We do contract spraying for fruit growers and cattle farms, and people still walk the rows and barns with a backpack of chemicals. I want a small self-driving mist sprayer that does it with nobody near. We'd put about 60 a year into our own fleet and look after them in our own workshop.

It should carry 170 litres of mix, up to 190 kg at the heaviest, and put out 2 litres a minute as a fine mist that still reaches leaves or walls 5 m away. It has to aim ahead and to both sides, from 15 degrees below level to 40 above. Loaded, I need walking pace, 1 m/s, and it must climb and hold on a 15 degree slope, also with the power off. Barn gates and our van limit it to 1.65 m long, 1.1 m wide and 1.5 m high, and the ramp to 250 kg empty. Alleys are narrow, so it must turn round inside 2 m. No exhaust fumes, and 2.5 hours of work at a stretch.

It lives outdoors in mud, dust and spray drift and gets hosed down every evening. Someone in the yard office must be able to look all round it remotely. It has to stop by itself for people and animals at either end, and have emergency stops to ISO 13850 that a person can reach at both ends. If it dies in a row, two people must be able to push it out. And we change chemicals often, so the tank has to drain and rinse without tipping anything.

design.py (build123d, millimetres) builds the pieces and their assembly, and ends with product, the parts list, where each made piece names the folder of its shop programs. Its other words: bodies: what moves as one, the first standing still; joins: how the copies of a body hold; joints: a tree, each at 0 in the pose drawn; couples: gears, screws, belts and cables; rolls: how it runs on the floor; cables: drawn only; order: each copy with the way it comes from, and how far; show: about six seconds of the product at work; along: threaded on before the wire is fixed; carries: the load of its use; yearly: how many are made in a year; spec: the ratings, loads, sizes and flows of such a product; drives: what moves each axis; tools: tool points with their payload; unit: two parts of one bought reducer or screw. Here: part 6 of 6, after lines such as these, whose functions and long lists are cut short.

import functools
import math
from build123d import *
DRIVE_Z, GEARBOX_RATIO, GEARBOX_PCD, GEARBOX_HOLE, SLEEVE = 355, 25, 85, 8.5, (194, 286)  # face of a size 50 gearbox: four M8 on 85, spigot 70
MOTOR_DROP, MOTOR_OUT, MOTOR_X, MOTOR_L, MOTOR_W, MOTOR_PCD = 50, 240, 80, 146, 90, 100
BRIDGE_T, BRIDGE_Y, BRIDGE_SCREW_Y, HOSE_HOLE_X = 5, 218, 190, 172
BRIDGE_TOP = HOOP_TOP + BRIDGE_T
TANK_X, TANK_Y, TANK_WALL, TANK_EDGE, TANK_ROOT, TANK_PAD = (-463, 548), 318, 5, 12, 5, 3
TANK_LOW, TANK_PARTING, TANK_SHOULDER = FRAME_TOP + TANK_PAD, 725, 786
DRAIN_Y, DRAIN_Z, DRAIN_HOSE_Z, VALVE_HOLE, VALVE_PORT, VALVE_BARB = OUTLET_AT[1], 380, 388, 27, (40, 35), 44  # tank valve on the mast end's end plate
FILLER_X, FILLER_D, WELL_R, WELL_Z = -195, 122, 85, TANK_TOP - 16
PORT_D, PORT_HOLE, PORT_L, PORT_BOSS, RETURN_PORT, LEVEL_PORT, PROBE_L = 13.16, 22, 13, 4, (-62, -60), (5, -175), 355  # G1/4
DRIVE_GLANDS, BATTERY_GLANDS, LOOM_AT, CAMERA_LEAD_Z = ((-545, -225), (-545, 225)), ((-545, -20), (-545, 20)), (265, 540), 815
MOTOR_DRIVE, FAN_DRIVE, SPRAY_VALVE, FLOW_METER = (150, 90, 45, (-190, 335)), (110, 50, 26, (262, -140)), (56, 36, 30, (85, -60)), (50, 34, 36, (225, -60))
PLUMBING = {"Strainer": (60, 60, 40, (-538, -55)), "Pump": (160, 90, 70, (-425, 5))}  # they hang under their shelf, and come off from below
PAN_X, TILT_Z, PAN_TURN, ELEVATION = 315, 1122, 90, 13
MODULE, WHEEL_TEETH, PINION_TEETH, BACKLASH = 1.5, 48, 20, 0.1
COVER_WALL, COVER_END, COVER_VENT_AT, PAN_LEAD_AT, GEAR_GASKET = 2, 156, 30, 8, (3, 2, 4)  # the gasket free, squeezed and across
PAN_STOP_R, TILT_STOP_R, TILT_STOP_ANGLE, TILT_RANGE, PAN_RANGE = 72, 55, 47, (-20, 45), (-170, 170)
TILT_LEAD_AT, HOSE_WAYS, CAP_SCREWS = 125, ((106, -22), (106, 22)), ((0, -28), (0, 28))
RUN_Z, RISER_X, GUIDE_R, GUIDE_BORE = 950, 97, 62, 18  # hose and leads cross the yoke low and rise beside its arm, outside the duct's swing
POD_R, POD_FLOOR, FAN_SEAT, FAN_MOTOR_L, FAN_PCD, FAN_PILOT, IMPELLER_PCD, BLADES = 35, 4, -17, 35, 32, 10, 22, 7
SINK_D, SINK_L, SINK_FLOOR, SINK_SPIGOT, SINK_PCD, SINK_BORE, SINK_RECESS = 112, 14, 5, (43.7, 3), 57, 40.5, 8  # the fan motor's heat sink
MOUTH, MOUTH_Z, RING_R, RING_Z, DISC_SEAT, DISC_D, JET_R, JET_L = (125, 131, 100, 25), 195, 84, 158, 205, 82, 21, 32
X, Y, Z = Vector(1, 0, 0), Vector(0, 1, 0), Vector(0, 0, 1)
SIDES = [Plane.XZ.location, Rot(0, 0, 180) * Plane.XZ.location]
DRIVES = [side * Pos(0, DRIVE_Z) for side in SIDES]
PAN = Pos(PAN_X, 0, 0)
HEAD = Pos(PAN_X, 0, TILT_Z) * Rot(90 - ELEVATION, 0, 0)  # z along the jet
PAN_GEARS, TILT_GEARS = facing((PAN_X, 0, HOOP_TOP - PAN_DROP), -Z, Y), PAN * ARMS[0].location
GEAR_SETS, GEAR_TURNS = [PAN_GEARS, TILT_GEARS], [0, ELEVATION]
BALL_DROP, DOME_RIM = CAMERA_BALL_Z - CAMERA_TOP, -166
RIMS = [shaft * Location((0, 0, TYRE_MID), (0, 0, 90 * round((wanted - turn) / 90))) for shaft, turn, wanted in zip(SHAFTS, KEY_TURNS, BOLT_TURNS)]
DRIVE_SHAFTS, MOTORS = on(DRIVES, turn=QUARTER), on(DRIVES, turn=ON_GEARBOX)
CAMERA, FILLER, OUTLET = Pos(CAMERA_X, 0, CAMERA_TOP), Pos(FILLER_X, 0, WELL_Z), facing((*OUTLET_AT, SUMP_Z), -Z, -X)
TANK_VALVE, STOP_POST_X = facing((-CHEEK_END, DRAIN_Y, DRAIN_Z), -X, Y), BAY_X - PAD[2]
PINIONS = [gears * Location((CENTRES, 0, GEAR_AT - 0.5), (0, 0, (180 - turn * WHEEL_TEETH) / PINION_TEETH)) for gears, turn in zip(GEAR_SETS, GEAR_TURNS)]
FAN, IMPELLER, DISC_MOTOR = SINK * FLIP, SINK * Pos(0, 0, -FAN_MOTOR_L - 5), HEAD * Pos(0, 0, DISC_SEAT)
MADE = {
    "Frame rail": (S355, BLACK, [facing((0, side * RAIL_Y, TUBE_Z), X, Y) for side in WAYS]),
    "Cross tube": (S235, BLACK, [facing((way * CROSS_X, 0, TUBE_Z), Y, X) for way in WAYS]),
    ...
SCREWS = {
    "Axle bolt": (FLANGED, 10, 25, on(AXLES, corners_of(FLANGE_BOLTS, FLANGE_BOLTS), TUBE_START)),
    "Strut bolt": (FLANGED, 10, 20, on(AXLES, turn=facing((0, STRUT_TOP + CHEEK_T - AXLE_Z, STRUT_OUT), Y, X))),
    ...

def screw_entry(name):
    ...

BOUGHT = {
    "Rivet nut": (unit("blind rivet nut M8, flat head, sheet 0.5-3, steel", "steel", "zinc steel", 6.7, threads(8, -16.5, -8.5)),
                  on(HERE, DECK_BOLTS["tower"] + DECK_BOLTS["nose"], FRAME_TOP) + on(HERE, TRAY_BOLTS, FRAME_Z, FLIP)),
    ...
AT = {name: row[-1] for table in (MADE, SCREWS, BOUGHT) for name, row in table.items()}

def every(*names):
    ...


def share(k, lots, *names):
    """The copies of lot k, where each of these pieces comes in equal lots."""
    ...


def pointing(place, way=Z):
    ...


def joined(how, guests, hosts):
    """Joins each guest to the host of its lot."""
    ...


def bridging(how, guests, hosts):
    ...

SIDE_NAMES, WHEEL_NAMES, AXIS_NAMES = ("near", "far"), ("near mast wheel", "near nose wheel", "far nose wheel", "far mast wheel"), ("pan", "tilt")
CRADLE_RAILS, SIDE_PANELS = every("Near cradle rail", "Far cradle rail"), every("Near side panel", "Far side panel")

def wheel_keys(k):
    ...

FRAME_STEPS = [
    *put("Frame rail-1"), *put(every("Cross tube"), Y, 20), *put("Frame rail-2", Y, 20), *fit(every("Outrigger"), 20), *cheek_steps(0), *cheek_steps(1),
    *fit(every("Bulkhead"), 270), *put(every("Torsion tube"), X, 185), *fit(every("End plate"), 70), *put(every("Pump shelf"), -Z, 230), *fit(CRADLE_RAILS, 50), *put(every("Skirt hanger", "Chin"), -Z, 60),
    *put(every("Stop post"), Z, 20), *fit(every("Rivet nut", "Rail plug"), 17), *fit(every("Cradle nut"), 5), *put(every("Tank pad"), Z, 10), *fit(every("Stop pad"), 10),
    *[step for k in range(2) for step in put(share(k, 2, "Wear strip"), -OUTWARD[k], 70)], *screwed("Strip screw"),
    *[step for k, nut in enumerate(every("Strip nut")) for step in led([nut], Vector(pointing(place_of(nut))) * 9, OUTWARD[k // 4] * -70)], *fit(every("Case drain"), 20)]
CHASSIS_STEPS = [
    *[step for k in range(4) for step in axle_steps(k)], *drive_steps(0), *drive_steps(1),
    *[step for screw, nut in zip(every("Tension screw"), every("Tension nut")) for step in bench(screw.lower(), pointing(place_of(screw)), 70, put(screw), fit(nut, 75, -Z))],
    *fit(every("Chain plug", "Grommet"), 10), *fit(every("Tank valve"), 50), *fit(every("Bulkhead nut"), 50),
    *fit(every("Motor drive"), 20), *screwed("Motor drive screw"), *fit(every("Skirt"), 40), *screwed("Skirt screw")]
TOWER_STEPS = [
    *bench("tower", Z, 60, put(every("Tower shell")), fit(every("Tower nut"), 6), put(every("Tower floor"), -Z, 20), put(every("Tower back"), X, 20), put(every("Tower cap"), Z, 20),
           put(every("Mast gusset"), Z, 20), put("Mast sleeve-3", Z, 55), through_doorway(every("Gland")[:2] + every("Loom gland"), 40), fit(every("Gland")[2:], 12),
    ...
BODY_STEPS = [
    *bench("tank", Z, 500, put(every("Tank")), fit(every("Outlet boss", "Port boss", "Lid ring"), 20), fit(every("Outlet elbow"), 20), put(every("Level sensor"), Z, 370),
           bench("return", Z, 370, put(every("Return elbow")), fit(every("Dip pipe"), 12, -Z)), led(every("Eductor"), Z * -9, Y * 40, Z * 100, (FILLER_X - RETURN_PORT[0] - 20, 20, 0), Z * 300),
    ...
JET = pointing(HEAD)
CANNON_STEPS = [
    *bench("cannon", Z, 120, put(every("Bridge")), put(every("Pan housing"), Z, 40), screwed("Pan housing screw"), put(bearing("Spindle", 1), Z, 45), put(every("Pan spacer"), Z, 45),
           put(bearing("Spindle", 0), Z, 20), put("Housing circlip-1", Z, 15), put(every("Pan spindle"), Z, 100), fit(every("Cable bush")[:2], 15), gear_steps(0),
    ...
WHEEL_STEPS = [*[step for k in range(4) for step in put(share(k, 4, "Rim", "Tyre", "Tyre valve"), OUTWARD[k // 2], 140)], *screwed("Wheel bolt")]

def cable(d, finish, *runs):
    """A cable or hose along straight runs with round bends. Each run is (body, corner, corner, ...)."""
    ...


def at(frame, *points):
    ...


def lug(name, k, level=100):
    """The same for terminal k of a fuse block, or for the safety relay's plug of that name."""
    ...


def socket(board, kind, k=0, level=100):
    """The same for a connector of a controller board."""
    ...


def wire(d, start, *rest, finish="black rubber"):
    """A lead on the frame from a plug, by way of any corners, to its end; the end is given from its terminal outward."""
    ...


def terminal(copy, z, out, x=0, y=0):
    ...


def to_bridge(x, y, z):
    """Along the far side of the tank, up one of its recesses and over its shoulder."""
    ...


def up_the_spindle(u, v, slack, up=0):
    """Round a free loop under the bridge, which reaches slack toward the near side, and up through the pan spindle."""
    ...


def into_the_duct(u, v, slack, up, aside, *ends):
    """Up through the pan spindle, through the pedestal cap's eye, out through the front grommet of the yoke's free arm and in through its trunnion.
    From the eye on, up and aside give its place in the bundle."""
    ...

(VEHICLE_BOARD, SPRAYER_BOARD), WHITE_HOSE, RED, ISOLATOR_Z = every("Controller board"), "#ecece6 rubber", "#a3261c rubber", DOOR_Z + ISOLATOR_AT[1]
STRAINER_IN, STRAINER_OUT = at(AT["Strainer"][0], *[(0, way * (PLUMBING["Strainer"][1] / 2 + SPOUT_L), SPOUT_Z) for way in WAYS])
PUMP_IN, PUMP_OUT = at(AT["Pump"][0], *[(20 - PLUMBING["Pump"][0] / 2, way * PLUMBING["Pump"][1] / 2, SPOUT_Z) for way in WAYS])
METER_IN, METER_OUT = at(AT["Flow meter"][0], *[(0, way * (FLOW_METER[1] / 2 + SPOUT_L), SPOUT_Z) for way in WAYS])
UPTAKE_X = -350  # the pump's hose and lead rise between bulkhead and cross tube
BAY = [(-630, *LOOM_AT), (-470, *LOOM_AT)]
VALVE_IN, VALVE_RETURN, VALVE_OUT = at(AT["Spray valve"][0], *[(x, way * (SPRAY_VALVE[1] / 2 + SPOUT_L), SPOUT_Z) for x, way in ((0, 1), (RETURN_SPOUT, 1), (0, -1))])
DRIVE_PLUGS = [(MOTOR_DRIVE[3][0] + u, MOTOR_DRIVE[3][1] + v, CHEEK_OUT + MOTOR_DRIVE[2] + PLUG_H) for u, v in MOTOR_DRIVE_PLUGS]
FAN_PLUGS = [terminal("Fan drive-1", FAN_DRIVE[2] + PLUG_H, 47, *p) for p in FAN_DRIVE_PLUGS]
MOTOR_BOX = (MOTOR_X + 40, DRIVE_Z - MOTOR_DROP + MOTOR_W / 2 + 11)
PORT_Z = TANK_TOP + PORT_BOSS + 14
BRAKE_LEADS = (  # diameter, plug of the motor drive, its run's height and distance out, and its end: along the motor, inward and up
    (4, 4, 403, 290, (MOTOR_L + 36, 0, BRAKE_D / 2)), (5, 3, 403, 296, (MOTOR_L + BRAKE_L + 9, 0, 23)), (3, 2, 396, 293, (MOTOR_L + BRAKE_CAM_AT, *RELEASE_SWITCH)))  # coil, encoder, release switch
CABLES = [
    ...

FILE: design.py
    # Drive cables, motor, brake and encoder leads
    *[wire(12, lug("Distribution block", k, 110), turn, (x, y, turn[2]), (x, y, 416), (-475, math.copysign(286, y), 414), *at(side, (DRIVE_PLUGS[0][0], 414, out), (*DRIVE_PLUGS[0][:2], out)), at(side, DRIVE_PLUGS[0]))
      for side, (x, y), k, turn, out in zip(SIDES, DRIVE_GLANDS, (2, 1), ((-640, -130, 546), (-655, 225, 584)), (286, 294))],
    *[cable(12, "#d2691e rubber", ("frame", *at(side, DRIVE_PLUGS[1], (*DRIVE_PLUGS[1][:2], 299), (30, DRIVE_PLUGS[1][1], 299), (*MOTOR_BOX, 299), (*MOTOR_BOX, MOTOR_OUT + 18)))) for side in SIDES],
    *[cable(d, "black rubber", ("frame", *at(side, (u, v, w), (u, v, out), (u + 30, high, out), (MOTOR_X + x, high, out), (MOTOR_X + x, high, MOTOR_OUT - inward), (MOTOR_X + x, DRIVE_Z - MOTOR_DROP + top, MOTOR_OUT - inward))))
      for side in SIDES for d, k, high, out, (x, inward, top) in BRAKE_LEADS for u, v, w in [DRIVE_PLUGS[k]]],
    # Sprayer
    wire(6, socket(SPRAYER_BOARD, "output"), *BAY, (UPTAKE_X, 35, LOOM_AT[1]), at(AT["Pump"][0], *[(30, x, PLUMBING["Pump"][2] / 2 + 2) for x in (PLUMBING["Pump"][2] / 2 - 4, UPTAKE_X - PLUMBING["Pump"][3][0])])),
    wire(4, socket(SPRAYER_BOARD, "input"), *BAY, *to_bridge(184, 324, 456), (184, -20, 851), terminal("Flow meter-1", FLOW_METER[2], 22)),
    wire(11, lug("Distribution block", 0, 110), *BAY, *to_bridge(190, 331, 497), FAN_PLUGS[0]),
    wire(6, socket(SPRAYER_BOARD, "motor"), *BAY, *to_bridge(179, 332, 458), at(PAN_GEARS, (TILT_LEAD_AT, 0, 28.8), (TILT_LEAD_AT, 0, PAN_LEAD_AT), (COVER_END + 55, 0, PAN_LEAD_AT))),
    wire(4, socket(SPRAYER_BOARD, "output", 1), *BAY, *to_bridge(173, 332, 466), (173, 20, 861), (60, 20, 880), (60, -10, 965), terminal("Spray valve-1", SPRAY_VALVE[2], 22)),
    wire(6, socket(SPRAYER_BOARD, "input", 1), *BAY, *to_bridge(173, 320, 464), (173, LEVEL_PORT[1], PORT_Z), [(LEVEL_PORT[0] + 46, LEVEL_PORT[1], PORT_Z)], finish=WHITE_HOSE),
    cable(5, "black rubber", ("frame", *socket(SPRAYER_BOARD, "motor", 1), *BAY, *to_bridge(179, 326, 473), (179, -215, 828)), *up_the_spindle(-4.5, -4.5, 215),
          ("yoke", (PAN_X - 60, -4.5, RUN_Z), *at(TILT_GEARS, (TILT_LEAD_AT, 0, -30), (TILT_LEAD_AT, 0, 28.8)))),
    *[wire(3, socket(SPRAYER_BOARD, "input", k + 2, 50), socket(SPRAYER_BOARD, "motor", k, 50)) for k in range(2)],  # the encoder cores leave each motor cable at its plug
    *[cable(3, "black rubber", (body, *at(gears, (-31, 15, 32), (-31, 28, 32), (62, 28, 32), (75, 20, 32)))) for body, gears in zip(("frame", "yoke"), GEAR_SETS)],
    cable(8, "black rubber", ("frame", *FAN_PLUGS[1], (FAN_PLUGS[1][1].X, -205, 828)), *into_the_duct(-4, 4, 205, 3.5, 0, (0, 0, FAN_SEAT - SINK_L))),
    cable(4, "black rubber", ("frame", *FAN_PLUGS[2], (FAN_PLUGS[2][1].X + 20, -190, 828)), *into_the_duct(4.5, -4.5, 190, -2.5, -4, (0, 0, 150), (0, 0, DISC_SEAT))),
    # Hoses, in push-in ports: tank valve, strainer, pump, spray valve; from there back to the tank, and through the flow meter to the jet
    cable(10, WHITE_HOSE, ("frame", *at(TANK_VALVE, *[(-VALVE_PORT[0] - run, 0, VALVE_PORT[1]) for run in (0, 30)]), STRAINER_IN - X * 42, STRAINER_IN)),
    cable(10, WHITE_HOSE, ("frame", STRAINER_OUT, PUMP_IN)),
    cable(10, WHITE_HOSE, ("frame", PUMP_OUT, (UPTAKE_X + 3, PUMP_OUT.Y, PUMP_OUT.Z), (UPTAKE_X + 3, PUMP_OUT.Y, 484), (UPTAKE_X + 3, 327, 484), *to_bridge(165, 327, 484)[1:],
                           (165, 70, 861), (-50, 50, 861), (-40, VALVE_IN.Y, VALVE_IN.Z), VALVE_IN)),
    cable(10, WHITE_HOSE, ("frame", VALVE_RETURN, VALVE_RETURN - X * 20, (RETURN_PORT[0] + 47, RETURN_PORT[1], PORT_Z), (RETURN_PORT[0] + 27, RETURN_PORT[1], PORT_Z))),
    cable(6, WHITE_HOSE, ("frame", VALVE_OUT, (HOSE_HOLE_X, VALVE_OUT.Y, VALVE_OUT.Z), (HOSE_HOLE_X, METER_IN.Y, METER_IN.Z), METER_IN)),
    cable(6, WHITE_HOSE, ("frame", METER_OUT, METER_OUT + X * 22, (METER_OUT.X + 22, -75, 840), (200, -130, 840), (200, -225, 828)),
          *into_the_duct(4.5, 4.5, 225, -3.3, 2.5, (0, -JET_R, 110), (0, -JET_R, DISC_SEAT - 24))),
]

WELDS = [
    *bridging("weld", every("Cross tube", "Chin"), every("Frame rail")), *[join for name in ("Outrigger", "Cheek", "Axle rib", "Stop post") for join in joined("weld", every(name), every("Frame rail"))],
    *joined("weld", every("Outrigger"), CRADLE_RAILS), *joined("weld", every("Skirt hanger"), CRADLE_RAILS), *bridging("weld", every("Torsion tube"), every("Cheek")),
    *bridging("weld", every("End plate", "Bulkhead"), every("Cheek", "Frame rail", "Chain case roof")), *bridging("weld", every("End plate"), every("Chain case rim")),
    *[join for name in ("Chain case rim", "Chain case roof", "Cover spacer", "Axle pad", "Axle rib", "Strut bracket", "Tension lug") for join in joined("weld", every(name), every("Cheek"))],
    *bridging("weld", every("Pump shelf"), ["Bulkhead-2", "End plate-2"]), *joined("weld", every("Axle rib"), every("Strut bracket")),
    *joined("weld", every("Mast sleeve")[:2], every("Mast post")), *bridging("weld", ["Mast sleeve-3"], every("Mast gusset")),
    *[join for name in ("Axle flange", "Axle strut") for join in joined("weld", every(name), every("Axle tube"))],
    *bridging("weld", every("Tower back", "Tower floor", "Tower cap"), every("Tower shell")), *bridging("weld", every("Tower floor", "Tower cap"), every("Tower back")),
    *bridging("weld", every("Mast gusset"), every("Tower cap")), *bridging("weld", every("Mast post", "Mast arm"), every("Mast knee")), ["Camera plate-1", "Mast arm-1", "weld"],
    *joined("weld", every("Outlet boss", "Port boss", "Lid ring"), every("Tank"))]  # the last are spin welds
FITS = [
    *joined("crimp", every("Rivet nut")[:8], every("Frame rail") * 4), *joined("crimp", every("Rivet nut")[8:], every("Cross tube")), *joined("press", every("Rail plug"), every("Frame rail")),
    *joined("press", every("Cradle nut"), CRADLE_RAILS), *joined("press", every("Panel nut"), SIDE_PANELS), *joined("press", every("Nose hoop nut"), every("Nose hoop")),
    *joined("press", every("Tower nut"), every("Tower shell")), *joined("glue", every("Tank pad"), every("Frame rail")), *joined("glue", every("Hoop pad"), every("Hoop") * 2),
    *joined("press", every("Hoop nut"), every("Hoop")), ["Door gasket-1", "Tower shell-1", "glue"], *joined("glue", every("Chain case gasket"), every("Chain cover")),
    *joined("press", every("Wheel bearing inner ring"), every("Wheel shaft") * 2), *joined("press", every("Wheel hub", "Wheel sprocket"), every("Wheel shaft") * 2),
    *joined("press", every("Drive bearing inner ring"), every("Drive shaft")), *joined("press", every("Pan dowel", "Tilt dowel"), every("Bridge", "Yoke")),
    *joined("glue", every("Stop pad"), every("Stop post")), *joined("tie", every("Hoop tie"), ["Hoop-1", "Hoop-2", "Hoop-2"]), *joined("snap", every("Chain plug"), every("Cheek")),
    *joined("snap", every("Cap plug"), every("Tower cap")), ["Floor drain-1", "Tower floor-1", "snap"], *joined("snap", every("Case drain"), every("Chain case rim")),
    *joined("press", every("Chain cover nut"), every("Chain cover")), *joined("press", every("Nose panel nut"), every("Nose panel")),
    *bridging("clamp", every("Tank hose"), every("Hose clip", "Outlet elbow", "Tank valve")), *joined("glue", every("Gear cover gasket"), every("Bridge", "Yoke")),
    *joined("snap", every("Cover vent"), every("Pan gear cover", "Tilt gear cover")), ["Pan lead grommet-1", "Pan gear cover-1", "snap"], ["Pan seal-1", "Pan gear cover-1", "press"],
    ["Trunnion plug-1", "Drive trunnion-1", "press"],
    *joined("press", every("Spindle bearing outer ring")[:2], every("Pan housing")),
    *joined("press", every("Tyre valve"), every("Rim")),  # a snap-in valve that comes with the wheel
    *joined("press", every("Cable bush"), ["Pan spindle-1", "Pan spindle-1", "Free trunnion-1"]),
    *joined("press", every("Shaft seal"), every("Axle tube")), *joined("snap", every("Bearing circlip"), every("Axle tube") * 2),
    *joined("snap", every("Sprocket circlip"), every("Wheel shaft", "Drive shaft")), *joined("snap", every("Gearbox circlip"), every("Drive shaft")),
    *joined("press", every("Motor encoder disc"), every("Motor rotor")), *joined("snap", every("Grommet"), ["Bulkhead-2"]),
    *joined("snap", every("Mast grommet", "Bridge grommet", "Yoke grommet"), every("Tower back", "Bridge", "Yoke")), *joined("snap", every("Hose grommet"), every("Yoke")),
    ["Beacon lens-1", "Beacon base-1", "glue"],  # one sealed unit as bought
    ["Mast plug-1", "Mast post-1", "press"], ["Mast cap-1", "Mast arm-1", "press"], *joined("snap", every("Housing circlip"), every("Pan housing", "Bearing holder")),
    *joined("snap", every("Gear circlip"), every("Pan spindle", "Drive trunnion", "Free trunnion")), *joined("glue", every("Encoder ring"), ["Pan spindle-1", "Drive trunnion-1"]),
    *joined("press", every("Duct insert"), every("Fan duct"))]  # the inserts are set with heat


def turning_with(k):
    """What the pan (0) or the tilt (1) spindle carries."""
    return [*share(k, 2, "Gear spacer", "Gear key", "Gear wheel", "Gear circlip", "Encoder ring", "Spindle bearing inner ring")]


BODIES = {
    "frame": [],
    **{name: [*share(k, 4, "Wheel shaft", "Wheel hub", "Hub washer", "Hub bolt", "Hub key", "Wheel sprocket", "Rim", "Tyre", "Tyre valve", "Wheel bolt"), *wheel_keys(k),
              f"Sprocket circlip-{k + 1}", *every("Wheel bearing inner ring")[k::4]] for k, name in enumerate(WHEEL_NAMES)},
    **{f"{side} drive": [*share(k, 2, "Drive shaft", "Drive sprocket", "Gearbox output", "Gearbox key", "Gearbox circlip", "Drive bearing inner ring"), f"Sprocket key-{k + 9}", f"Sprocket circlip-{k + 5}"] for k, side in enumerate(SIDE_NAMES)},
    **{f"{side} rotor": share(k, 2, "Motor rotor", "Gearbox input", "Brake disc", "Motor encoder disc") for k, side in enumerate(SIDE_NAMES)},
    "yoke": [*every("Pan spindle", "Pan spacer", "Yoke", "Yoke grommet", "Hose grommet", "Pedestal cap", "Pedestal screw", "Yoke screw", "Bearing holder", "Holder screw", "Tilt standoff", "Tilt dowel", "Tilt gear cover"),
             *turning_with(0), *every("Stop pin")[1:], *every("Housing circlip")[1:], *every("Cable bush")[:2],
             *share(1, 2, "Gear cover standoff", "Gear cover gasket", "Cover vent", "Spindle bearing outer ring", "Motor plate", "Worm motor", "Worm motor screw", "Encoder reader", "Reader screw", "Gear cover screw")],
    "cannon": [*every("Fan duct", "Nozzle", "Drive trunnion", "Free trunnion", "Trunnion screw", "Duct insert", "Nozzle screw", "Intake guard", "Outlet guard", "Guard screw", "Fan motor stator", "Fan motor screw",
                      "Heat sink", "Heat sink screw", "Disc motor stator", "Disc motor screw", "Feed jet", "Jet nut", "Trunnion plug"), *turning_with(1), "Gear spacer-3", "Gear circlip-3", "Cable bush-3"],
    **{f"{axis} pinion": share(k, 2, "Pinion", "Pinion set screw", "Worm motor shaft") for k, axis in enumerate(AXIS_NAMES)},
    "fan": every("Fan motor rotor", "Impeller", "Impeller screw"),
    "disc": every("Disc motor rotor", "Atomiser disc", "Disc nut"),
    "camera fork": every("Camera fork"),
    "camera ball": every("Camera ball")}


def hinge(name, on_body, moves, place, axis, **words):
    return {"name": name, "type": "hinge", "on": on_body, "moves": moves, "at": list(place.position), "axis": list(axis), **words}


GEAR_RATIO = WHEEL_TEETH / PINION_TEETH
product = {
    "name": "Autonomous agricultural spraying vehicle",
    "yearly": 60,
    "pieces": {**{name: {"folder": name.lower().replace(" ", "_"), "material": material, "finish": finish} for name, (material, finish, _) in MADE.items()},
               **{name: screw_entry(name) for name in SCREWS}, **{name: entry for name, (entry, _) in BOUGHT.items()}},
    "bodies": BODIES,
    "joins": WELDS + FITS,
    "joints": [*[hinge(f"{side} drive", "frame", f"{side} drive", drive * Pos(0, 0, MOTOR_OUT), Y) for side, drive in zip(SIDE_NAMES, DRIVES)],
               *[hinge(f"{side} rotor", "frame", f"{side} rotor", motor, pointing(motor)) for side, motor in zip(SIDE_NAMES, MOTORS)],
               *[hinge(name, "frame", name, rim, Y) for name, rim in zip(WHEEL_NAMES, RIMS)],
               hinge("pan", "frame", "yoke", PAN * Pos(0, 0, BRIDGE_TOP), Z, range=[end + PAN_TURN for end in PAN_RANGE]),
               hinge("tilt", "yoke", "cannon", HEAD, -X, range=[end - ELEVATION for end in TILT_RANGE]),
               *[hinge(f"{axis} pinion", body, f"{axis} pinion", pinion, way) for axis, body, pinion, way in zip(AXIS_NAMES, ("frame", "yoke"), PINIONS, (Z, -X))],
               hinge("fan", "cannon", "fan", FAN, JET), hinge("disc", "cannon", "disc", DISC_MOTOR, JET),
               hinge("camera pan", "frame", "camera fork", CAMERA * Pos(0, 0, DOME_RIM), Z), hinge("camera tilt", "camera fork", "camera ball", AT["Camera ball"][0], -Y, range=[0, 90])],
    "couples": [*[{"follows": f"{side} rotor", "drive": f"{side} drive", "ratio": GEARBOX_RATIO, "between": share(k, 2, "Gearbox input", "Gearbox output"), "unit": True} for k, side in enumerate(SIDE_NAMES)],
                # The chains run at 13 to 29 exactly, and with a little sag
                *[{"follows": name, "drive": f"{SIDE_NAMES[k // 2]} drive", "between": [f"Wheel sprocket-{k + 1}", f"Drive sprocket-{k // 2 + 1}"], "belt": f"Chain-{k + 1}"} for k, name in enumerate(WHEEL_NAMES)],
                *[{"follows": f"{axis} pinion", "drive": axis, "ratio": -GEAR_RATIO, "between": share(k, 2, "Pinion", "Gear wheel")} for k, axis in enumerate(AXIS_NAMES)]],
    "drives": [*[{"joint": f"{side} drive", "by": share(k, 2, "Motor stator", "Motor rotor"), "rated": 85, "peak": 160, "speed": 720, "brake": True} for k, side in enumerate(SIDE_NAMES)],
               *[{"joint": axis, "by": share(k, 2, "Worm motor", "Worm motor shaft"), "rated": 7.6, "peak": 11, "speed": 25} for k, axis in enumerate(AXIS_NAMES)],
               {"joint": "fan", "by": every("Fan motor stator", "Fan motor rotor"), "rated": 1, "peak": 2, "speed": 42000},
               {"joint": "disc", "by": every("Disc motor stator", "Disc motor rotor"), "rated": 0.08, "peak": 0.15, "speed": 60000},
               {"joint": "camera pan", "by": every("Camera housing", "Camera fork"), "rated": 0.3, "peak": 0.5, "speed": 100},
               {"joint": "camera tilt", "by": every("Camera fork", "Camera ball"), "rated": 0.3, "peak": 0.5, "speed": 60}],
    "rolls": {"along": [1, 0, 0], "wheels": [[name, f"Tyre-{k + 1}"] for k, name in enumerate(WHEEL_NAMES)], "driven_by": WHEEL_NAMES[0]},
    "tools": [{"on": "Tank-1", "at": [60, 0, TANK_LOW + TANK_WALL], "payload_kg": 190}, {"on": "Nozzle-1", "at": list(DISC_MOTOR.position), "payload_kg": 0}],
    "carries": [{"on": ["Tank-1"], "newtons": 1900}],
    "cables": CABLES,
    # The welded groups are coated before their nuts, plugs and pads go in; cables and hoses are laid before the skirts, the gear covers, the nozzle and the door go on
    "order": FRAME_STEPS + CHASSIS_STEPS + TOWER_STEPS + BODY_STEPS + CANNON_STEPS + WHEEL_STEPS,
    "show": [{"move": {"fan": 360, "disc": 540, "tilt": 20, "camera pan": 90}, "seconds": 1},
             {"move": {"near drive": 400, "far drive": 400, "fan": 1080, "disc": 1620, "pan": 180, "camera tilt": 45}, "seconds": 2.5},
             {"move": {"near drive": 0, "far drive": 0, "fan": 1800, "disc": 2700, "pan": 0, "tilt": -20, "camera pan": 0, "camera tilt": 0}, "seconds": 2.5},
             {"move": {"fan": 2160, "disc": 3240, "tilt": 0}, "seconds": 0.7}],
    "spec": {"size": [1490, 995, 1330], "grams": 237000,
             "volts": 51.2, "watts": 900, "run_hours": 2.5, "use": "outdoor",  # the mean draw, spraying at half speed
             "flows": [{"of": "water", "bar": 0.05, "in": [FILLER_X, 0, WELL_Z - 40], "out": list((TANK_VALVE * Pos(5 - VALVE_PORT[0], 0, VALVE_PORT[1])).position), "bore": 6}]},
}
